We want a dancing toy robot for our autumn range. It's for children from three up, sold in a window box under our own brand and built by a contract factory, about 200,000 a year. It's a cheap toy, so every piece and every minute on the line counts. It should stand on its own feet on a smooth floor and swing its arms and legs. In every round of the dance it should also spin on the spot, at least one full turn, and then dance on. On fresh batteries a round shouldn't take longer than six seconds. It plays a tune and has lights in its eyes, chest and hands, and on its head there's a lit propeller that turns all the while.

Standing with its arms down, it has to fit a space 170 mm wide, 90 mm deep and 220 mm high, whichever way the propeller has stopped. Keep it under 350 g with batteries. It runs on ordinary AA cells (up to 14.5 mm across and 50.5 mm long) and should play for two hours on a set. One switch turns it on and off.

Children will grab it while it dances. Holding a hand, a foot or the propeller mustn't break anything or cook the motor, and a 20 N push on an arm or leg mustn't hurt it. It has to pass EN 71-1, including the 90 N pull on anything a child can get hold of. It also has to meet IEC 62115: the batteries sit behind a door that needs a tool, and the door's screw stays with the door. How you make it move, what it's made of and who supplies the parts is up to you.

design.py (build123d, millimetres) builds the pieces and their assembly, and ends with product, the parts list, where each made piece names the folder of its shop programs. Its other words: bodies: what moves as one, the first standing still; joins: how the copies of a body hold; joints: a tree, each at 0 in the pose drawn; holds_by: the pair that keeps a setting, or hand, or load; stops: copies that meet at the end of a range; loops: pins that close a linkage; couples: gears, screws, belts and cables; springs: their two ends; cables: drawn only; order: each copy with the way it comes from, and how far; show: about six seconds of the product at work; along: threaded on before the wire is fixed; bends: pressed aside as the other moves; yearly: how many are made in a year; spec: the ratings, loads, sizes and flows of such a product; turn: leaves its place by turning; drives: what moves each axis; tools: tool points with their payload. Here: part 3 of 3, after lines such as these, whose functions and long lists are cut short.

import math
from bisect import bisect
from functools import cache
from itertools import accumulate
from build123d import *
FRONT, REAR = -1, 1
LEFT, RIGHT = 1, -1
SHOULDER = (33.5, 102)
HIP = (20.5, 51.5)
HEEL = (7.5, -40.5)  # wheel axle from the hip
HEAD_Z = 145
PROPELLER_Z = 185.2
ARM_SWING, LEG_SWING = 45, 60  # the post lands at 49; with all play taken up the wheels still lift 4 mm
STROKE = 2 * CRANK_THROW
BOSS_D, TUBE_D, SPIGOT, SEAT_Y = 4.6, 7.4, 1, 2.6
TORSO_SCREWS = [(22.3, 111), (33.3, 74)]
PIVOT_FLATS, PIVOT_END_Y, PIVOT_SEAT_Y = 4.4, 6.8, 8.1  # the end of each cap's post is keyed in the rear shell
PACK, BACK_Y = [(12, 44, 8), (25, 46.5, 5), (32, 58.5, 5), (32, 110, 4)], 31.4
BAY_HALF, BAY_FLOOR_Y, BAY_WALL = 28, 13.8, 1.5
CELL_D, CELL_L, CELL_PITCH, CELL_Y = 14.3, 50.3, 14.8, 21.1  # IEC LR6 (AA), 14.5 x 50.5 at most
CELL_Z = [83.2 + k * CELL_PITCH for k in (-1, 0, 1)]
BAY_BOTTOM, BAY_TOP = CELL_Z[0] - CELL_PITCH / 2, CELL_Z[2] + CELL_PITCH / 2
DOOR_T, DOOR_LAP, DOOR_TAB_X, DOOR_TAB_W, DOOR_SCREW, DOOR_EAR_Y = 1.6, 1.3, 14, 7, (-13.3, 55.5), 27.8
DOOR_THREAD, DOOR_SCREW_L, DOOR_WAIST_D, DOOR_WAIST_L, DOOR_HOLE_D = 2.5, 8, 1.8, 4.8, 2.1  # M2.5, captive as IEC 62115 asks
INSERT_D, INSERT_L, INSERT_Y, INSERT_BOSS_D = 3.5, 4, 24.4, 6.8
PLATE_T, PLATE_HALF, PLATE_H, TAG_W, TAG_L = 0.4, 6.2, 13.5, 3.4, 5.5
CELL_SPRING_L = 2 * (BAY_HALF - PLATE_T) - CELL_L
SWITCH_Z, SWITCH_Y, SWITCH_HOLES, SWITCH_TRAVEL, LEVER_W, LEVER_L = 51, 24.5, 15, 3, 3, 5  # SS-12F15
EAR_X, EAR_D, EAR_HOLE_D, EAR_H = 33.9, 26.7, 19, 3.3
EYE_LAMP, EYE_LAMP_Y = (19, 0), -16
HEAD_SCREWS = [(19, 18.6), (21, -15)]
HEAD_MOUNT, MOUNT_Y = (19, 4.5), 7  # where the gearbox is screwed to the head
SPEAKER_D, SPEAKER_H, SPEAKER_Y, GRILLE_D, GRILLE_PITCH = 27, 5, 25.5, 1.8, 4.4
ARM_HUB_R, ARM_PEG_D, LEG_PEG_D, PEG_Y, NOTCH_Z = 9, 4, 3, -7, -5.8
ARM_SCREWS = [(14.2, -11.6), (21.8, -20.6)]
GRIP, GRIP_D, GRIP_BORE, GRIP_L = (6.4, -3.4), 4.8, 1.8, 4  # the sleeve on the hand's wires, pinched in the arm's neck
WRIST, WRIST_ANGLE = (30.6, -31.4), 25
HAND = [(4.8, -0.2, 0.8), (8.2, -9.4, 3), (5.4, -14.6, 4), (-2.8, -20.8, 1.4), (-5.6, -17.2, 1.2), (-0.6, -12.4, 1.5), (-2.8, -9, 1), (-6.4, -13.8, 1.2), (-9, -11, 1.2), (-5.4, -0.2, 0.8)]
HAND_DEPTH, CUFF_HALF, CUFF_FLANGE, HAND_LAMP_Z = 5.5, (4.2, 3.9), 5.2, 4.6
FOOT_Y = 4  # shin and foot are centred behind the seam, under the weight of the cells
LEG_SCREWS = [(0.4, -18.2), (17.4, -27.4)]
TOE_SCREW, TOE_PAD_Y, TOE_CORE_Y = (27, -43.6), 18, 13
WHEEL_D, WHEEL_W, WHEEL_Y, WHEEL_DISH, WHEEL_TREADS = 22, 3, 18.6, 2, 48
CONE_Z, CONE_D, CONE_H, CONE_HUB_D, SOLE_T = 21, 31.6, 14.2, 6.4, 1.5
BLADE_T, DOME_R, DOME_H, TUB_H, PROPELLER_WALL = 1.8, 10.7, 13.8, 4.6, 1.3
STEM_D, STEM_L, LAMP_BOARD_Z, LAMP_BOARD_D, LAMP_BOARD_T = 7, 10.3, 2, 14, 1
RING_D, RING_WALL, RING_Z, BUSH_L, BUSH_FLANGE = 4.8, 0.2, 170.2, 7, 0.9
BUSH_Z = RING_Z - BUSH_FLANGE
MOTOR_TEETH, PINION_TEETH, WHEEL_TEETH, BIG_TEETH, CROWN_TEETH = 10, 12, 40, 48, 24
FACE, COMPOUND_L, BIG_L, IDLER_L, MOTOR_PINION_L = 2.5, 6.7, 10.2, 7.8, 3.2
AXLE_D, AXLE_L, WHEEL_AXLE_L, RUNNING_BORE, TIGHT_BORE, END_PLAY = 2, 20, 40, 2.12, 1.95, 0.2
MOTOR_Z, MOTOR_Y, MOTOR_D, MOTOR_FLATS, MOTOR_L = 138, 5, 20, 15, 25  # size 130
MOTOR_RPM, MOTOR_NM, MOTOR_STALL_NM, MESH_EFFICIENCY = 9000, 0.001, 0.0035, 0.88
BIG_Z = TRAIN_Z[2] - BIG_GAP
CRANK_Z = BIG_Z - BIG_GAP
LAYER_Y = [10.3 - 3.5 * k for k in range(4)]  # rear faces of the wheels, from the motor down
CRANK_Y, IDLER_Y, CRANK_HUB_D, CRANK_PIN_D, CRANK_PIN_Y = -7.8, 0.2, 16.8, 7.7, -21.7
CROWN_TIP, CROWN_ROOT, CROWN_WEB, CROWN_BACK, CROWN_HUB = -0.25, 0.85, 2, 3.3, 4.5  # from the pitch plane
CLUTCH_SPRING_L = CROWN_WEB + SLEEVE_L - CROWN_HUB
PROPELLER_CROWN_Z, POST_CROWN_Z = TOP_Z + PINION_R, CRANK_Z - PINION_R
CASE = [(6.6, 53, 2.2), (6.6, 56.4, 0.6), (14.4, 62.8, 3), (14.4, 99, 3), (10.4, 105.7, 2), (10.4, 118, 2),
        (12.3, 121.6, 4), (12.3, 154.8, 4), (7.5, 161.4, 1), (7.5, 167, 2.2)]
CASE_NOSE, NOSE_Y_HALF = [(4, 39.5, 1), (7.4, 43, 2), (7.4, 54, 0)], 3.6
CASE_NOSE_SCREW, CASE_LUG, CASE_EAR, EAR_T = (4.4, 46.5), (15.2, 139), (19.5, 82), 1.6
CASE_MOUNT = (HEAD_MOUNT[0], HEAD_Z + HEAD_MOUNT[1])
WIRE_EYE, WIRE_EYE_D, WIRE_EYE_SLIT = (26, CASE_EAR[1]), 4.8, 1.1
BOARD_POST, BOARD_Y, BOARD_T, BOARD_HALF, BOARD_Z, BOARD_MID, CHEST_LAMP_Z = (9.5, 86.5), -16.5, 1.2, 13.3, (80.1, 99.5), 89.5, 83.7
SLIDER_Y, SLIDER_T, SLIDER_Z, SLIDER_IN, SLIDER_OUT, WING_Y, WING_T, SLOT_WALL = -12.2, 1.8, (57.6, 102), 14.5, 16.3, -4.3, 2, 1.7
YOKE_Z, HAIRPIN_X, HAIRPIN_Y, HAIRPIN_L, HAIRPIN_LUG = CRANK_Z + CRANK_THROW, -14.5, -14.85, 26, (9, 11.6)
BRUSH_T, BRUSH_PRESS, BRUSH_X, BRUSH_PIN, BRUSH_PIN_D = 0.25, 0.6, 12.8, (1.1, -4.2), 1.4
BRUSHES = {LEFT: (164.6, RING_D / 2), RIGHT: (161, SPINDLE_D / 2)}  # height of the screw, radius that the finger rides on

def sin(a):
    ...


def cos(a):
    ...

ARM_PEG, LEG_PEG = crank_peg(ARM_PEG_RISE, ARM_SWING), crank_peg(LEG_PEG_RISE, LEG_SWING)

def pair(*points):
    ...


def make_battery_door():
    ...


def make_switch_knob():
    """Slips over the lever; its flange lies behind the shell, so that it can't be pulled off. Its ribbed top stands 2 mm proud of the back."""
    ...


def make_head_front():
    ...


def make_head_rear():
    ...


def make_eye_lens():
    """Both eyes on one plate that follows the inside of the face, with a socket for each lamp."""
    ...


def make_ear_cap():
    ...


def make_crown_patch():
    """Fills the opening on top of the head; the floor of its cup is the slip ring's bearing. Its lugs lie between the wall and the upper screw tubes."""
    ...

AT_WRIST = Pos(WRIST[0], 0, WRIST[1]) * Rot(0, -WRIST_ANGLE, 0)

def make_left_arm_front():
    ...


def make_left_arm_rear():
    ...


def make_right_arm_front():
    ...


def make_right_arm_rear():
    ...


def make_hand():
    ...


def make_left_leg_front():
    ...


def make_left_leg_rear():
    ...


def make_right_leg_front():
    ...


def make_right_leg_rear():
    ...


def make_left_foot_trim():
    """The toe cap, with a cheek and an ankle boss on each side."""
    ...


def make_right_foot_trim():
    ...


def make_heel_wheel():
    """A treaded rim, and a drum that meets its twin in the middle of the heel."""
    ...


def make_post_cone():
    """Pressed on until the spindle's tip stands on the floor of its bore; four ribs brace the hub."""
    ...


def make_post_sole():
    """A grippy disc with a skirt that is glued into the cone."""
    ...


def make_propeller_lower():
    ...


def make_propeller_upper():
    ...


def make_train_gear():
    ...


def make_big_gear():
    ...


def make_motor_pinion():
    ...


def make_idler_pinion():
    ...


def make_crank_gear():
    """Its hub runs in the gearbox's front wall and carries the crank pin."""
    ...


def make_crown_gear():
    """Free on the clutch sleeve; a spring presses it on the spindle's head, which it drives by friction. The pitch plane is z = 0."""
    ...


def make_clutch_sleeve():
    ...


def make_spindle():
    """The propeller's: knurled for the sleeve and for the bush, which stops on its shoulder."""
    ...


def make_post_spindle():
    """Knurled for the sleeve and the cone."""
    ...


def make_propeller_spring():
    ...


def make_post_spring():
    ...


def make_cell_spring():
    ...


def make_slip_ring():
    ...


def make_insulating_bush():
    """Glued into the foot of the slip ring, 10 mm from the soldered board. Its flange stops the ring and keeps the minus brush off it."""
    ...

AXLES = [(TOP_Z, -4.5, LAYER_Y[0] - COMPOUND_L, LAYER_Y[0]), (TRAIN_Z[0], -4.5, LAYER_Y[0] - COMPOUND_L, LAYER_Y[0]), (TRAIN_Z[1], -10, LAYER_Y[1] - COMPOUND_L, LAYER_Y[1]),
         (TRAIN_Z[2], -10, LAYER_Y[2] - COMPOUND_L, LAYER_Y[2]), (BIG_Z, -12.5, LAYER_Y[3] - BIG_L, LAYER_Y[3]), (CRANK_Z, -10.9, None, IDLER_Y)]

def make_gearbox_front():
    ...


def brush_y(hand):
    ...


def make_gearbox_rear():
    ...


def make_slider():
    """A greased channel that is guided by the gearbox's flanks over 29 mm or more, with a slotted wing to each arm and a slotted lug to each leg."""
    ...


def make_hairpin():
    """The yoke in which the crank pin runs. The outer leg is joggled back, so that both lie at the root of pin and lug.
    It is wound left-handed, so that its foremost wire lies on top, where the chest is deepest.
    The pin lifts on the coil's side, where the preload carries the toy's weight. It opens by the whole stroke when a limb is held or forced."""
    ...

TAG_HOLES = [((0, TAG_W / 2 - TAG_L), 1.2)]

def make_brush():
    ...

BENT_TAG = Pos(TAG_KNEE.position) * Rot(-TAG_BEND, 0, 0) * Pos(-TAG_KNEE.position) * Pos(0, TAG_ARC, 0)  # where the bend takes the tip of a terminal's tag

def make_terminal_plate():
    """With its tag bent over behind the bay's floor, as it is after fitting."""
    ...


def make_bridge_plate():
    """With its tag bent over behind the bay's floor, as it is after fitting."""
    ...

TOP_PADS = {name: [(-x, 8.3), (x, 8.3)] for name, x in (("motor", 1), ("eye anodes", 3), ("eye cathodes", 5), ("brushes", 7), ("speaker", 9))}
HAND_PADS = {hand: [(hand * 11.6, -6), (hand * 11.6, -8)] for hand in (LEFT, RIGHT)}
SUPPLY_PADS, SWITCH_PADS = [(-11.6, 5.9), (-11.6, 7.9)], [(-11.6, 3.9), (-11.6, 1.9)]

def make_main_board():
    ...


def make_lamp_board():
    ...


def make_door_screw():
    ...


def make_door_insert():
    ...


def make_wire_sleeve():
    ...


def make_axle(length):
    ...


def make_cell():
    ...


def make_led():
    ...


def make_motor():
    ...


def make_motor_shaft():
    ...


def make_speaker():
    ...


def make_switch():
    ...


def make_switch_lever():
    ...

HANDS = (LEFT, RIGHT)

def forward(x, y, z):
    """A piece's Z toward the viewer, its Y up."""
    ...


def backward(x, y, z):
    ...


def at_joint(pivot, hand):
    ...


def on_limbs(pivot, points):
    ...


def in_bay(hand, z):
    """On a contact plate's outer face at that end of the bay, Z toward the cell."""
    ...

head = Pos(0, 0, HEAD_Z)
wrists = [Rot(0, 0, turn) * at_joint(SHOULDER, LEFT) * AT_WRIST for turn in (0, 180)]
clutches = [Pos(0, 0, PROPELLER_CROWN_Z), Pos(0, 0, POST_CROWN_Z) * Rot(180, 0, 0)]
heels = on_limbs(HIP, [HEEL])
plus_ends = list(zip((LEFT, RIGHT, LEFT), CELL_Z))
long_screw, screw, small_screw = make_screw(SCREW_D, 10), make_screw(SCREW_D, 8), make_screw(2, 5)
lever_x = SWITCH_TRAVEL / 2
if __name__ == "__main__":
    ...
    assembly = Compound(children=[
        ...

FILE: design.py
        *[backward(x, SEAT_Y, z) * screw for x, z in pair(*TORSO_SCREWS)],  # Torso screw
        *[backward(x, PIVOT_SEAT_Y, z) * long_screw for x, z in pair(SHOULDER, HIP)],  # Pivot screw
        head * make_head_rear(),  # Head rear-1
        head * make_head_front(),  # Head front-1
        head * make_eye_lens(),  # Eye lens-1
        head * make_crown_patch(),  # Crown patch-1
        *[head * Rot(0, hand * 90, 0) * Pos(0, 0, EAR_X) * make_ear_cap() for hand in HANDS],  # Ear cap
        *[head * forward(x, EYE_LAMP_Y + 1, z) * make_led() for x, z in pair(EYE_LAMP)],  # Eye lamp
        head * backward(0, SPEAKER_Y, 0) * make_speaker(),  # Speaker-1
        *[head * backward(x, SEAT_Y, z) * screw for x, z in pair(*HEAD_SCREWS)],  # Head screw
        at_joint(SHOULDER, LEFT) * make_left_arm_front(),  # Left arm front-1
        at_joint(SHOULDER, LEFT) * make_left_arm_rear(),  # Left arm rear-1
        at_joint(SHOULDER, RIGHT) * make_right_arm_front(),  # Right arm front-1
        at_joint(SHOULDER, RIGHT) * make_right_arm_rear(),  # Right arm rear-1
        *[wrist * make_hand() for wrist in wrists],  # Hand
        *[wrist * Pos(0, 0, HAND_LAMP_Z + 1) * Rot(180, 0, 0) * make_led() for wrist in wrists],  # Hand lamp
        *[Pos(x, 0, z) * Rot(0, hand * 90, 0) * make_wire_sleeve() for hand, (x, z) in zip(HANDS, on_limbs(SHOULDER, [GRIP]))],  # Wire sleeve
        *[backward(x, SEAT_Y, z) * screw for x, z in on_limbs(SHOULDER, ARM_SCREWS)],  # Arm screw
        at_joint(HIP, LEFT) * make_left_leg_front(),  # Left leg front-1
        at_joint(HIP, LEFT) * make_left_leg_rear(),  # Left leg rear-1
        at_joint(HIP, LEFT) * Pos(0, FOOT_Y, 0) * make_left_foot_trim(),  # Left foot trim-1
        at_joint(HIP, RIGHT) * make_right_leg_front(),  # Right leg front-1
        at_joint(HIP, RIGHT) * make_right_leg_rear(),  # Right leg rear-1
        at_joint(HIP, RIGHT) * Pos(0, FOOT_Y, 0) * make_right_foot_trim(),  # Right foot trim-1
        *[backward(x, SEAT_Y, z) * screw for x, z in on_limbs(HIP, LEG_SCREWS)],  # Leg screw
        *[backward(x, FOOT_Y + TOE_PAD_Y + 1.5, z) * screw for x, z in on_limbs(HIP, [TOE_SCREW])],  # Toe screw
        *[place * make_heel_wheel() for x, z in heels for place in (forward(x, FOOT_Y + WHEEL_Y, z), backward(x, FOOT_Y - WHEEL_Y, z))],  # Heel wheel
        *[forward(x, FOOT_Y + WHEEL_AXLE_L / 2, z) * make_axle(WHEEL_AXLE_L) for x, z in heels],  # Wheel axle
        Location() * make_gearbox_rear(),  # Gearbox rear-1
        Location() * make_gearbox_front(),  # Gearbox front-1
        *[backward(0, end, z) * make_axle(AXLE_L) for z, end, *_ in AXLES],  # Gear axle
        backward(0, MOTOR_Y, MOTOR_Z) * make_motor(),  # Motor-1
        backward(0, MOTOR_Y, MOTOR_Z) * make_motor_shaft(),  # Motor shaft-1
        forward(0, LAYER_Y[0] + 0.1, MOTOR_Z) * make_motor_pinion(),  # Motor pinion-1
        *[forward(0, rear, z) * make_train_gear() for z, *_, rear in AXLES[:4]],  # Train gear
        forward(0, LAYER_Y[3], BIG_Z) * make_big_gear(),  # Big gear-1
        forward(0, IDLER_Y, CRANK_Z) * make_idler_pinion(),  # Idler pinion-1
        forward(0, CRANK_Y, CRANK_Z) * make_crank_gear(),  # Crank gear-1
        *[place * make_crown_gear() for place in clutches],  # Crown gear
        clutches[0] * Pos(0, 0, CROWN_HUB) * make_propeller_spring(),  # Propeller spring-1
        clutches[1] * Pos(0, 0, CROWN_HUB) * make_post_spring(),  # Post spring-1
        *[place * Pos(0, 0, CROWN_WEB) * make_clutch_sleeve() for place in clutches],  # Clutch sleeve
        clutches[0] * Pos(0, 0, CROWN_WEB) * make_spindle(),  # Spindle-1
        clutches[1] * Pos(0, 0, CROWN_WEB) * make_post_spindle(),  # Post spindle-1
        *[forward(x, -NOSE_Y_HALF, z) * long_screw for x, z in pair(CASE_NOSE_SCREW)],  # Nose screw
        *[forward(x, -EAR_T, z) * screw for x, z in pair(CASE_LUG, CASE_EAR)],  # Gearbox screw
        *[forward(x, MOUNT_Y, z) * screw for x, z in pair(CASE_MOUNT)],  # Mount screw
        Pos(0, 0, CONE_Z) * make_post_cone(),  # Post cone-1
        Pos(0, 0, CONE_Z) * make_post_sole(),  # Post sole-1
        Pos(0, 0, BUSH_Z) * make_insulating_bush(),  # Insulating bush-1
        Pos(0, 0, RING_Z) * make_slip_ring(),  # Slip ring-1
        Pos(0, 0, PROPELLER_Z) * make_propeller_lower(),  # Propeller lower-1
        Pos(0, 0, PROPELLER_Z) * make_propeller_upper(),  # Propeller upper-1
        Pos(0, 0, PROPELLER_Z + LAMP_BOARD_Z) * make_lamp_board(),  # Lamp board-1
        forward(BRUSH_X, brush_y(LEFT), BRUSHES[LEFT][0]) * make_brush(),  # Brush-1
        forward(-BRUSH_X, brush_y(RIGHT) - BRUSH_T, BRUSHES[RIGHT][0]) * Rot(0, 180, 0) * make_brush(),  # Brush-2
        *[forward(hand * BRUSH_X, brush_y(hand) - BRUSH_T, BRUSHES[hand][0]) * screw for hand in HANDS],  # Brush screw
        Location() * make_slider(),  # Slider-1
        forward(HAIRPIN_X, HAIRPIN_Y, YOKE_Z) * make_hairpin(),  # Hairpin spring-1
        forward(0, BOARD_Y, BOARD_MID) * make_main_board(),  # Main board-1
        *[forward(x, BOARD_Y - BOARD_T, z) * screw for x, z in pair(BOARD_POST)],  # Board screw
        *[in_bay(hand, z) * make_terminal_plate() for hand, z in ((LEFT, CELL_Z[0]), (RIGHT, CELL_Z[2]))],  # Terminal plate
        *[in_bay(hand, CELL_Z[1] + hand * CELL_PITCH / 2) * make_bridge_plate() for hand in HANDS],  # Bridge plate
        *[in_bay(-hand, z) * Pos(0, CELL_Y - BAY_FLOOR_Y, PLATE_T) * make_cell_spring() for hand, z in plus_ends],  # Cell spring
        *[in_bay(-hand, z) * Pos(0, CELL_Y - BAY_FLOOR_Y, PLATE_T + CELL_SPRING_L) * make_cell() for hand, z in plus_ends],  # Cell
        Location() * make_battery_door(),  # Battery door-1
        backward(DOOR_SCREW[0], DOOR_EAR_Y + DOOR_T, DOOR_SCREW[1]) * make_door_screw(),  # Door screw-1
        backward(DOOR_SCREW[0], INSERT_Y, DOOR_SCREW[1]) * make_door_insert(),  # Door insert-1
        backward(0, SWITCH_Y, SWITCH_Z) * make_switch(),  # Switch-1
        backward(lever_x, SWITCH_Y, SWITCH_Z) * make_switch_lever(),  # Switch lever-1
        backward(lever_x, SWITCH_Y + LEVER_L - 4.2, SWITCH_Z) * make_switch_knob(),  # Switch knob-1
        *[forward(x, SWITCH_Y - 0.4, z) * small_screw for x, z in pair((SWITCH_HOLES / 2, SWITCH_Z))],  # Switch screw
    ])


# ---------------------------------------------------------------- product

WHITE, BLACK, BLUE, ACETAL = "#f4f4f6 plastic", "#141416 plastic", "#1450e0 plastic", "#f0eee4 plastic"

MADE = [
    ("PC/ABS", WHITE, ["Torso rear"]),
    ("ABS", WHITE, ["Torso front", "Battery door", "Head rear", "Head front", "Post cone", "Left arm front", "Left arm rear", "Right arm front", "Right arm rear",
                    "Left leg front", "Left leg rear", "Right leg front", "Right leg rear"]),
    ("ABS", BLACK, ["Shoulder cap", "Hip cap", "Ear cap", "Left foot trim", "Right foot trim", "Gearbox rear", "Gearbox front"]),
    ("ABS", "#d8281e plastic", ["Switch knob"]),
    ("PC", BLUE, ["Chest lens", "Propeller lower", "Propeller upper"]),
    ("PC", "#182c8c plastic", ["Eye lens", "Hand"]),
    ("acetal (POM)", ACETAL, ["Motor pinion", "Train gear", "Big gear", "Idler pinion", "Crank gear", "Crown gear", "Clutch sleeve"]),
    ("acetal (POM)", BLACK, ["Heel wheel", "Crown patch", "Slider"]),
    ("PA6", ACETAL, ["Insulating bush"]),
    ("TPE", "black rubber", ["Post sole"]),
    ("cold-heading steel C10C", "nickel", ["Spindle", "Post spindle"]),
    ("steel DC01", "nickel", ["Terminal plate", "Bridge plate"]),
    ("spring steel", "steel", ["Propeller spring", "Post spring", "Hairpin spring"]),
    ("spring steel", "nickel", ["Cell spring"]),
    ("phosphor bronze", "bronze", ["Brush"]),
    ("brass C260", "brass", ["Slip ring"]),
    ("FR4", "green", ["Main board", "Lamp board"]),
]
MOTOR = "DC motor 130 size with knurled shaft, 4.5 V 1.6 W, 9000 rpm"
SWITCH = "slide switch SS-12F15, 0.5 A 50 V"
pieces = {name: {"folder": name.lower().replace(" ", "_"), "material": material, "finish": finish} for material, finish, names in MADE for name in names}
pieces["Brush"]["flexible"] = True
pieces["Terminal plate"]["set"] = pieces["Bridge plate"]["set"] = True
pieces |= {f"{name} screw": {"bought": "TAPPING 2.3x8"} for name in ("Torso", "Head", "Arm", "Leg", "Toe", "Gearbox", "Mount", "Brush", "Board")}
pieces |= {
    "Pivot screw": {"bought": "TAPPING 2.3x10"},
    "Nose screw": {"bought": "TAPPING 2.3x10"},
    "Switch screw": {"bought": "TAPPING 2x5"},
    "Door screw": {"bought": "captive pan-head screw M2.5 x 8 with a waisted shank", "finish": "zinc steel", "material": "steel", "grams": 0.4,
                   "threads": [{"male": True, "d": DOOR_THREAD, "pitch": 0.45, "from": (0, 0, -DOOR_WAIST_L), "to": (0, 0, -DOOR_SCREW_L)}]},
    "Door insert": {"bought": "INSERT M2.5x4"},
    "Gear axle": {"bought": f"ISO2338 2x{AXLE_L}"},
    "Wheel axle": {"bought": f"ISO2338 2x{WHEEL_AXLE_L}"},
    "Cell": {"bought": "CELL AA", "grams": 23},
    "Eye lamp": {"bought": "LED 3", "finish": "blue"},
    "Hand lamp": {"bought": "LED 3", "finish": "blue"},
    "Wire sleeve": {"bought": "silicone cable sleeve 1.8 x 4.8 x 4", "finish": "white rubber", "material": "silicone", "grams": 0.1},
    "Motor": {"bought": MOTOR, "finish": "zinc steel", "material": "steel", "grams": 17},
    "Motor shaft": {"bought": MOTOR, "finish": "steel", "material": "steel", "grams": 0.9},
    "Speaker": {"bought": "speaker 27 mm, 8 ohm 0.25 W", "finish": "black plastic", "material": "ABS", "grams": 5},
    "Switch": {"bought": SWITCH, "finish": "zinc steel", "material": "steel", "grams": 1},
    "Switch lever": {"bought": SWITCH, "finish": "black plastic", "material": "PA6", "grams": 0.2},
}


def copies(name, *numbers):
    return [f"{name}-{k}" for k in numbers]


def hinge(name, at, axis=(0, 1, 0), on="frame", **more):
    return {"name": name, "type": "hinge", "on": on, "moves": name, "at": at, "axis": axis, **more}


def mesh(follows, drive, gears, counts):
    return {"follows": follows, "drive": drive, "between": gears, "ratio": -counts[1] / counts[0]}


def slot(body, pivot, at, hand):
    return {"type": "slot", "between": ["slider", body], "at": (hand * (pivot[0] + at[0]), WING_Y - WING_T / 2, pivot[1] + at[1]), "axis": (0, 1, 0), "along": (1, 0, 0)}


def put(way, *names, travel=45):
    return {"put": [n for name in names for n in ([name] if isinstance(name, str) else name)], "from": way, "travel": travel}


def group(name, first, *steps):
    return {"group": name, "steps": [{"put": [first] if isinstance(first, str) else first}, *steps]}


AHEAD, BEHIND, ABOVE, BELOW = (0, -1, 0), (0, 1, 0), (0, 0, 1), (0, 0, -1)
SIDES = [("left", LEFT, 1), ("right", RIGHT, 2)]
WHEELS = [(f"{s} {end} wheel", f"{s} leg", hand, side) for s, hand, _ in SIDES for end, side in (("rear", REAR), ("front", FRONT))]
GEAR_BODIES = {"top gear": "Train gear-1", "first gear": "Train gear-2", "second gear": "Train gear-3", "third gear": "Train gear-4", "big gear": "Big gear-1", "crank": "Crank gear-1"}
CRANK_RATIO = WHEEL_TEETH / MOTOR_TEETH * (WHEEL_TEETH / PINION_TEETH) ** 2 * (BIG_TEETH / PINION_TEETH) ** 2
SPIN_RATIO = (BIG_TEETH / PINION_TEETH) ** 2 * PINION_TEETH / CROWN_TEETH  # turns of the post to one of the crank
CRANK_GAIN = CRANK_RATIO * MESH_EFFICIENCY**5
ON_FRAME = {
    1: ["Torso rear", "Torso front", "Chest lens", "Head rear", "Head front", "Eye lens", "Crown patch", "Speaker", "Gearbox rear", "Gearbox front", "Motor", "Main board", "Battery door", "Door screw", "Door insert", "Switch"],
    2: ["Shoulder cap", "Hip cap", "Ear cap", "Eye lamp", "Brush", "Brush screw", "Board screw", "Terminal plate", "Bridge plate", "Switch screw", "Nose screw", "Mount screw"],
    3: ["Cell", "Cell spring"],
    4: ["Torso screw", "Pivot screw", "Head screw", "Gearbox screw"],
    6: ["Gear axle"],
}

WIRE_D, WIRE_BEND = 0.8, 2.7


def lead(colour, *corners):
    """A wire along straight runs with round bends; a corner is a point on the frame, or (body, point)."""
    bodies, points = zip(*((c[0], Vector(c[1])) if isinstance(c[0], str) else ("frame", Vector(c)) for c in corners))
    ways = [(b - a).normalized() for a, b in zip(points, points[1:])]
    through = [(bodies[0], points[0], ways[0])]
    for name, point, before, after in zip(bodies[1:], points[1:], ways, ways[1:]):
        leg = max(WIRE_BEND * math.tan(math.radians(before.get_angle(after)) / 2), 1)
        through += [(name, point - before * leg, before), (name, point + after * leg, after)]
    return {"d": WIRE_D, "finish": f"{colour} plastic", "through": [*through, (bodies[-1], points[-1], ways[-1])]}


def from_pad(pad, out=3.2):
    x, z = pad[0], BOARD_MID + pad[1]
    return [(x, BOARD_Y - BOARD_T, z), (x, BOARD_Y - BOARD_T - out, z)]


def through_neck(pad, top):
    return [*from_pad(pad), (pad[0], -20.9, 103.2), (pad[0], -14, 103.5), (pad[0], -14, top)]


def head_wires(hand):
    k, (brush_z, _) = hand > 0, BRUSHES[hand]
    x = lambda *points: [(hand * u, v, w) for u, v, w in points]
    lamp = EYE_LAMP[0]
    return [
        lead("red" if k else "black", *through_neck(TOP_PADS["motor"][k], 123.4), *x((7, -23.3, 127.6), (7, -23.3, MOTOR_Z))),
        lead("yellow", *through_neck(TOP_PADS["eye anodes"][k], 125), *x((14, -14, 127.5), (lamp - 1.25, -10.7, 139), (lamp - 1.25, -10.7, HEAD_Z))),
        lead("green", *through_neck(TOP_PADS["eye cathodes"][k], 123.4), *x((15.4, -14, 126.4), (17, -12.4, 134), (lamp + 1.25, -10.7, 139), (lamp + 1.25, -10.7, HEAD_Z))),
        lead("red" if k else "blue", *through_neck(TOP_PADS["brushes"][k], 121.8), *x((14, -13, 124.6), (14.4, -7, 131), (14.4, -7, 145), (14.4, brush_y(hand) - 0.7, brush_z - 11.6), (14.4, brush_y(hand) - 0.7, brush_z - 7.4))),
        lead("white", *through_neck(TOP_PADS["speaker"][k], 120.4), *x((14.6, -11.6, 123.2), (14.6, 13, 125), (9, 21.4, 135), (8, 21.8, 141))),
    ]


def through_eye(hand, k, *ys):
    """The k-th of the six wires that a wire eye takes."""
    return [(hand * (WIRE_EYE[0] + 1.4 * cos(60 * k)), y, WIRE_EYE[1] + 1.4 * sin(60 * k)) for y in ys]


def hand_wires(name, hand):
    wires = []
    for k, (colour, pad) in enumerate(zip(("yellow", "blue"), HAND_PADS[hand])):
        y, side_by_side = 0.5, 0.9 * k - 0.45
        leg = (AT_WRIST * Pos(1.25 - 2.5 * k, 0, HAND_LAMP_Z + 5)).position
        inside = [(-9, y, NOTCH_Z - side_by_side), (1.2, y, -5.9 - side_by_side), *((u, side_by_side, w) for u, w in ((4.6, GRIP[1]), (14.6, GRIP[1]), (22.6, -10.4), (26.6, -16.4))), (leg.X, 0, leg.Z)]
        outside = [(hand * 17, -20.6, 85.6 - 1.2 * k), (hand * (24.4 + 1.4 * k), -18.4, 84.4), *through_eye(hand, 2 - k, -12, 3), (hand * (22.2 + k), y, 89.4)]
        wires.append(lead(colour, *from_pad(pad), *outside, *((f"{name} arm", (hand * (SHOULDER[0] + u), v, SHOULDER[1] + w)) for u, v, w in inside)))
    return wires


def to_back(pad, k, y):
    """From the board's edge through the right wire eye."""
    return [*from_pad(pad), (-21.4, -19.6, BOARD_MID + pad[1] - 1), *through_eye(RIGHT, k, -11, y)]


def past_hip(hand, y):
    """Down between the gearbox and the hip's stop lug."""
    return [(hand * 15.6, y, 66), (hand * 14.8, y, 60), (hand * 10, y, SWITCH_Z)]


FINGERTIP = (AT_WRIST * Pos(HAND[3][0], 0, HAND[3][1] + 1)).position
TAG_X, TAG_Y, _ = (in_bay(LEFT, 0) * BENT_TAG * Pos(*TAG_HOLES[0][0], -WIRE_D / 2)).position
PIN_Y = SWITCH_Y - 8.5

product = {
    "name": "X-Robot dancing toy",
    "yearly": 200000,
    "pieces": pieces,
    "bodies": {
        "post": ["Post spindle-1", "Post spring-1", "Clutch sleeve-2", "Post cone-1", "Post sole-1"],
        "post gear": ["Crown gear-2"],
        "frame": [copy for count, names in ON_FRAME.items() for name in names for copy in copies(name, *range(1, count + 1))],
        "motor": ["Motor shaft-1", "Motor pinion-1"],
        **{name: [gear] for name, gear in GEAR_BODIES.items()},
        "idler": ["Idler pinion-1"],
        "propeller gear": ["Crown gear-1"],
        "propeller": ["Spindle-1", "Propeller spring-1", "Clutch sleeve-1", "Insulating bush-1", "Slip ring-1", "Propeller lower-1", "Propeller upper-1", "Lamp board-1"],
        "slider": ["Slider-1", "Hairpin spring-1"],
        **{f"{s} arm": [f"{s.title()} arm front-1", f"{s.title()} arm rear-1", f"Hand-{k}", f"Hand lamp-{k}", f"Wire sleeve-{k}", *copies("Arm screw", 2 * k - 1, 2 * k)] for s, _, k in SIDES},
        **{f"{s} leg": [f"{s.title()} leg front-1", f"{s.title()} leg rear-1", f"{s.title()} foot trim-1", f"Toe screw-{k}", f"Wheel axle-{k}", *copies("Leg screw", 2 * k - 1, 2 * k)] for s, _, k in SIDES},
        **{name: [f"Heel wheel-{k}"] for k, (name, *_) in enumerate(WHEELS, 1)},
        "switch": ["Switch lever-1", "Switch knob-1"],
    },
    "joins": [
        ["Chest lens-1", "Torso front-1", "glue"],
        ["Eye lens-1", "Head front-1", "glue"],
        ["Speaker-1", "Head rear-1", "glue"],
        *[[lamp, "Eye lens-1", "glue"] for lamp in copies("Eye lamp", 1, 2)],
        ["Motor pinion-1", "Motor shaft-1", "press"],
        ["Clutch sleeve-1", "Spindle-1", "press"],
        *[[piece, "Post spindle-1", "press"] for piece in ("Clutch sleeve-2", "Post cone-1")],
        ["Door insert-1", "Torso rear-1", "press"],
        ["Post sole-1", "Post cone-1", "glue"],
        ["Insulating bush-1", "Spindle-1", "press"],
        *[[piece, "Slip ring-1", "glue"] for piece in ("Insulating bush-1", "Propeller lower-1")],
        ["Lamp board-1", "Slip ring-1", "solder"],
        ["Lamp board-1", "Spindle-1", "solder"],
        ["Propeller upper-1", "Propeller lower-1", "glue"],
        *[[f"Cell spring-{k}", plate, "solder"] for k, plate in enumerate(["Bridge plate-2", "Bridge plate-1", "Terminal plate-2"], 1)],
        *[[plate, "Torso rear-1", "stake"] for name in ("Terminal plate", "Bridge plate") for plate in copies(name, 1, 2)],
    ],
    "joints": [
        # post and propeller each have a friction clutch, which slips only when a hand holds them
        {"name": "post clutch", "type": "hinge", "on": "post", "moves": "post gear", "at": (0, 0, POST_CROWN_Z - CROWN_BACK), "axis": BELOW, "holds_by": ["Crown gear-2", "Post spindle-1"]},
        {"name": "spin", "type": "hinge", "on": "post gear", "moves": "frame", "at": (0, 0, CASE[0][1] + 1), "axis": BELOW},
        *[hinge(name, (0, rear - FACE / 2 if name != "crank" else CRANK_Y - FACE, z)) for name, (z, *_, rear) in zip(GEAR_BODIES, AXLES)],
        hinge("motor", (0, MOTOR_Y, MOTOR_Z)),
        hinge("idler", (0, IDLER_Y - IDLER_L / 2, CRANK_Z)),
        {"name": "propeller", "type": "hinge", "on": "frame", "moves": "propeller gear", "at": (0, 0, CASE[-1][1] - 1), "axis": ABOVE},
        {"name": "propeller clutch", "type": "hinge", "on": "propeller gear", "moves": "propeller", "at": (0, 0, PROPELLER_CROWN_Z + CROWN_BACK), "axis": ABOVE, "holds_by": ["Crown gear-1", "Spindle-1"]},
        {"name": "slider", "type": "slide", "on": "frame", "moves": "slider", "at": (0, SLIDER_Y - SLIDER_T / 2, BOARD_POST[1]), "axis": BELOW, "range": [0, STROKE]},
        *[hinge(f"{s} arm", (hand * SHOULDER[0], 0, SHOULDER[1]), (0, -hand, 0), range=[0, ARM_SWING]) for s, hand, _ in SIDES],
        *[hinge(f"{s} leg", (hand * HIP[0], 0, HIP[1]), (0, -hand, 0), range=[0, LEG_SWING]) for s, hand, _ in SIDES],
        *[hinge(name, (hand * (HIP[0] + HEEL[0]), FOOT_Y + side * (WHEEL_Y - WHEEL_W), HIP[1] + HEEL[1]), (0, hand, 0), leg) for name, leg, hand, side in WHEELS],
        {"name": "switch", "type": "slide", "on": "frame", "moves": "switch", "at": (SWITCH_TRAVEL / 2, SWITCH_Y, SWITCH_Z), "axis": (-1, 0, 0), "range": [0, SWITCH_TRAVEL]},
    ],
    "stops": [{"joint": joint, "at": at, "between": between} for joint, end, between in (("slider", STROKE, ["Slider-1", "Gearbox front-1"]), ("switch", SWITCH_TRAVEL, ["Switch lever-1", "Switch-1"])) for at in (0, end)]
    + [{"joint": f"{s} {limb}", "at": at, "between": [f"{s.title()} {limb} rear-1", "Torso rear-1"]} for s, *_ in SIDES for limb, end in (("arm", ARM_SWING), ("leg", LEG_SWING)) for at in (0, end)],
    "loops": [
        # the crank pin's slot is the hairpin, which is stiff only up to its preload
        {"type": "slot", "between": ["slider", "crank"], "at": (0, HAIRPIN_Y, YOKE_Z), "axis": (0, 1, 0), "along": (1, 0, 0)},
        *[slot(f"{s} arm", SHOULDER, ARM_PEG, hand) for s, hand, _ in SIDES],
        *[slot(f"{s} leg", HIP, LEG_PEG, hand) for s, hand, _ in SIDES],
    ],
    "couples": [
        mesh("big gear", "crank", ["Big gear-1", "Crank gear-1"], (PINION_TEETH, BIG_TEETH)),
        mesh("third gear", "big gear", ["Train gear-4", "Big gear-1"], (PINION_TEETH, BIG_TEETH)),
        mesh("second gear", "third gear", ["Train gear-3", "Train gear-4"], (PINION_TEETH, WHEEL_TEETH)),
        mesh("first gear", "second gear", ["Train gear-2", "Train gear-3"], (PINION_TEETH, WHEEL_TEETH)),
        mesh("motor", "first gear", ["Motor pinion-1", "Train gear-2"], (MOTOR_TEETH, WHEEL_TEETH)),
        mesh("top gear", "motor", ["Train gear-1", "Motor pinion-1"], (WHEEL_TEETH, MOTOR_TEETH)),
        mesh("propeller", "top gear", ["Crown gear-1", "Train gear-1"], (CROWN_TEETH, PINION_TEETH)),
        mesh("idler", "big gear", ["Idler pinion-1", "Big gear-1"], (PINION_TEETH, BIG_TEETH)),
        mesh("spin", "idler", ["Crown gear-2", "Idler pinion-1"], (CROWN_TEETH, PINION_TEETH)),
    ],
    # the one motor, rated at the crank; limbs, post and propeller all hang on the same train, and hairpin and clutches pass on less than this
    "drives": [{"joint": "crank", "by": ["Motor-1", "Motor shaft-1"], "rated": round(MOTOR_NM * CRANK_GAIN, 2), "peak": round(MOTOR_STALL_NM * CRANK_GAIN, 2), "speed": round(6 * MOTOR_RPM / CRANK_RATIO), "brake": False}],
    "tools": [{"on": f"Hand-{k}", "at": (hand * (SHOULDER[0] + FINGERTIP.X), 0, SHOULDER[1] + FINGERTIP.Z), "payload_kg": 0} for _, hand, k in SIDES],  # the hands carry nothing
    "springs": [{"copy": f"{name.title()} spring-1", "from": [f"{name} gear", (0, 0, z + way * CROWN_HUB)], "to": [name, (0, 0, z + way * (CROWN_HUB + CLUTCH_SPRING_L))]}
                for name, z, way in (("propeller", PROPELLER_CROWN_Z, 1), ("post", POST_CROWN_Z, -1))],
    "bends": [["Brush-1", "Slip ring-1"], ["Brush-2", "Spindle-1"]],
    # One rail: three AA cells, 4.5 V, 0.55 A running and 1.3 A stalled, through the polarity guard D8 (2 A) and the MOSFET Q2 (4 A).
    # The slide switch (the only stop) works Q2's gate, grey, and carries 0.05 mA; open, it cuts everything.
    # Motor (0.36 A, red and black) and propeller lamps (0.04 A, through the two brushes, the slip ring as plus and the spindle as minus): the rail through
    # the resettable fuse F1, rated 0.75 A, which on the warm board holds 0.43 A and trips by 0.9 A. The motor is wired to turn the crank the way of the show.
    # Speaker: U1's sound output through Q1 and 15 ohms, 0.1 W on a square tone, white. Eye, hand and chest lamps: U1's three lamp outputs through resistors.
    # There are no brakes, encoders or sensors. All wires are soldered, as on toys of this kind.
    "cables": [
        lead("red", *to_back(SUPPLY_PADS[0], 5, 5.6), (-23, 5.6, 71), *past_hip(RIGHT, 5.6), *past_hip(LEFT, 5.6)[::-1], (TAG_X, 5.6, CELL_Z[0]), (TAG_X, TAG_Y, CELL_Z[0])),
        lead("black", *to_back(SUPPLY_PADS[1], 0, TAG_Y), (-TAG_X, TAG_Y, CELL_Z[2])),
        *[lead("grey", *to_back(pad, k, y), (-23, y, 71), *past_hip(RIGHT, y), (x, y, SWITCH_Z), (x, PIN_Y, SWITCH_Z)) for pad, k, y, x in zip(SWITCH_PADS, (4, 3), (7.2, 8.8), (0, -3))],
        *head_wires(LEFT),
        *head_wires(RIGHT),
        *[wire for s, hand, _ in SIDES for wire in hand_wires(s, hand)],
    ],
    "order": [
        # sleeves, rotor and cone are pressed on at the bench, with the spindle's head on an anvil
        group("rotor", "Slip ring-1", put(ABOVE, "Lamp board-1"), put(BELOW, "Propeller lower-1"), put(BELOW, "Insulating bush-1")),
        group("propeller unit", "Spindle-1", *(put(ABOVE, name) for name in ("Crown gear-1", "Propeller spring-1", "Clutch sleeve-1", "Crown patch-1", "@rotor", "Propeller upper-1"))),
        group("post unit", "Post spindle-1", *(put(BELOW, name) for name in ("Crown gear-2", "Post spring-1", "Clutch sleeve-2", "Post cone-1", "Post sole-1"))),
        group("motor unit", ["Motor-1", "Motor shaft-1"], put(BEHIND, "Motor pinion-1")),
        group("gearbox", "Gearbox rear-1", put(AHEAD, copies("Gear axle", *range(1, 7))), put(AHEAD, copies("Train gear", 1, 2)), put(AHEAD, "@motor unit"), put(AHEAD, "Train gear-3"),
              put(AHEAD, "Train gear-4"), put(AHEAD, "Big gear-1"), put(AHEAD, "@propeller unit"), put(AHEAD, "@post unit"), put(AHEAD, "Idler pinion-1"), put(AHEAD, "Crank gear-1"),
              put(AHEAD, "Gearbox front-1"), put(AHEAD, copies("Gearbox screw", 1, 2), copies("Nose screw", 1, 2)),
              *({"put": [f"Brush-{k}"], "path": [(0, -1.5, 0), (hand * 30, 0, 0)]} for _, hand, k in SIDES), put(AHEAD, copies("Brush screw", 1, 2))),
        *[group(f"{s} arm unit", f"{s.title()} arm front-1", put(BEHIND, f"Hand-{k}", f"Hand lamp-{k}", f"Wire sleeve-{k}"), put(BEHIND, f"{s.title()} arm rear-1"), put(BEHIND, copies("Arm screw", 2 * k - 1, 2 * k)),
                put(AHEAD, f"Shoulder cap-{k}")) for s, _, k in SIDES],
        *[group(f"{s} wheel set", f"Wheel axle-{k}", put(BEHIND, f"Heel wheel-{2 * k - 1}"), put(AHEAD, f"Heel wheel-{2 * k}")) for s, _, k in SIDES],
        *[group(f"{s} leg unit", f"{s.title()} leg front-1", put(BEHIND, f"@{s} wheel set"), put(BEHIND, f"{s.title()} leg rear-1"), put(BEHIND, copies("Leg screw", 2 * k - 1, 2 * k)),
                put((hand, 0, 0), f"{s.title()} foot trim-1"), put(BEHIND, f"Toe screw-{k}"), put(AHEAD, f"Hip cap-{k}")) for s, hand, k in SIDES],
        *[group(f"contact {k}", plate, put((way, 0, 0), f"Cell spring-{k}")) for k, plate, way in ((1, "Bridge plate-2", 1), (2, "Bridge plate-1", -1), (3, "Terminal plate-2", 1))],
        group("switch unit", ["Switch-1", "Switch lever-1"], put(BEHIND, "Switch knob-1")),
        group("back of head", "Head rear-1", put(AHEAD, "Speaker-1")),
        group("face", "Head front-1", put(BEHIND, "Eye lens-1"), put(BEHIND, copies("Eye lamp", 1, 2))),
        group("chest", "Torso front-1", put(BEHIND, "Chest lens-1")),
        {"put": ["Torso rear-1"]},
        put(BEHIND, "Terminal plate-1", "Door insert-1"),
        *[put(BEHIND, f"@contact {k}") for k in (1, 2, 3)],
        put(AHEAD, "@switch unit"),
        put(AHEAD, copies("Switch screw", 1, 2)),
        put(AHEAD, "@back of head"),
        put(AHEAD, "@gearbox"),
        put(AHEAD, copies("Gearbox screw", 3, 4), copies("Mount screw", 1, 2)),
        *[put(AHEAD, f"@{s} {limb} unit") for limb in ("arm", "leg") for s, *_ in SIDES],
        put(BEHIND, copies("Pivot screw", 1, 2, 3, 4)),
        *[put(AHEAD, name) for name in ("Slider-1", "Hairpin spring-1", "Main board-1", copies("Board screw", 1, 2), copies("Ear cap", 1, 2))],
        put(AHEAD, "@face"),
        put(BEHIND, copies("Head screw", 1, 2, 3, 4)),
        put(AHEAD, "@chest"),
        put(BEHIND, copies("Torso screw", 1, 2, 3, 4)),
        put(BEHIND, copies("Cell", 1, 2, 3)),
        {"put": ["Battery door-1"], "turn": {"at": (0, BACK_Y - DOOR_T, BAY_TOP), "axis": (1, 0, 0), "angle": 12}, "path": [(0, 0.5, -2.4), (0, 25, 0)]},
        put(BEHIND, "Door screw-1"),
    ],
    # legs and arms spread until the post stands on the floor, the toy spins twice round, and the legs close again
    "show": [
        {"move": {"switch": SWITCH_TRAVEL}, "seconds": 0.3},
        {"light": True, "seconds": 0.3},
        *[{"move": {"crank": crank, "post clutch": SPIN_RATIO * standing, **{name: roll for name, *_ in WHEELS}}, "seconds": seconds, "steady": True}
          for crank, standing, roll, seconds in ((135, 135, 150, 1.8), (225, 135, 150, 1.2), (360, 270, 0, 1.8))],
    ],
    "spec": {"grams": 318, "size": [152, 66, 199], "volts": 4.5, "watts": 2.5, "run_hours": 2,
             # a child's push on a limb, and the pull of EN 71-1 on what can be grasped
             "loads": [*[{"joint": f"left {limb}", "newtons": 20} for limb in ("arm", "leg")], {"on": "Hand-1", "newtons": 90, "way": (sin(WRIST_ANGLE), 0, -cos(WRIST_ANGLE))},
                       {"on": "Post cone-1", "newtons": 90, "way": BELOW}, {"on": "Propeller lower-1", "newtons": 90, "way": ABOVE, "at": (0, 0, PROPELLER_Z - TUB_H)}],
             # each hip gives 55 N mm to lift the toy off its post
             "work": [{"drive": "crank", "by": "motor", "out": "left leg", "travel": LEG_SWING, "newtons": 55, "rated": round(1000 * MOTOR_NM * CRANK_GAIN)}]},
}
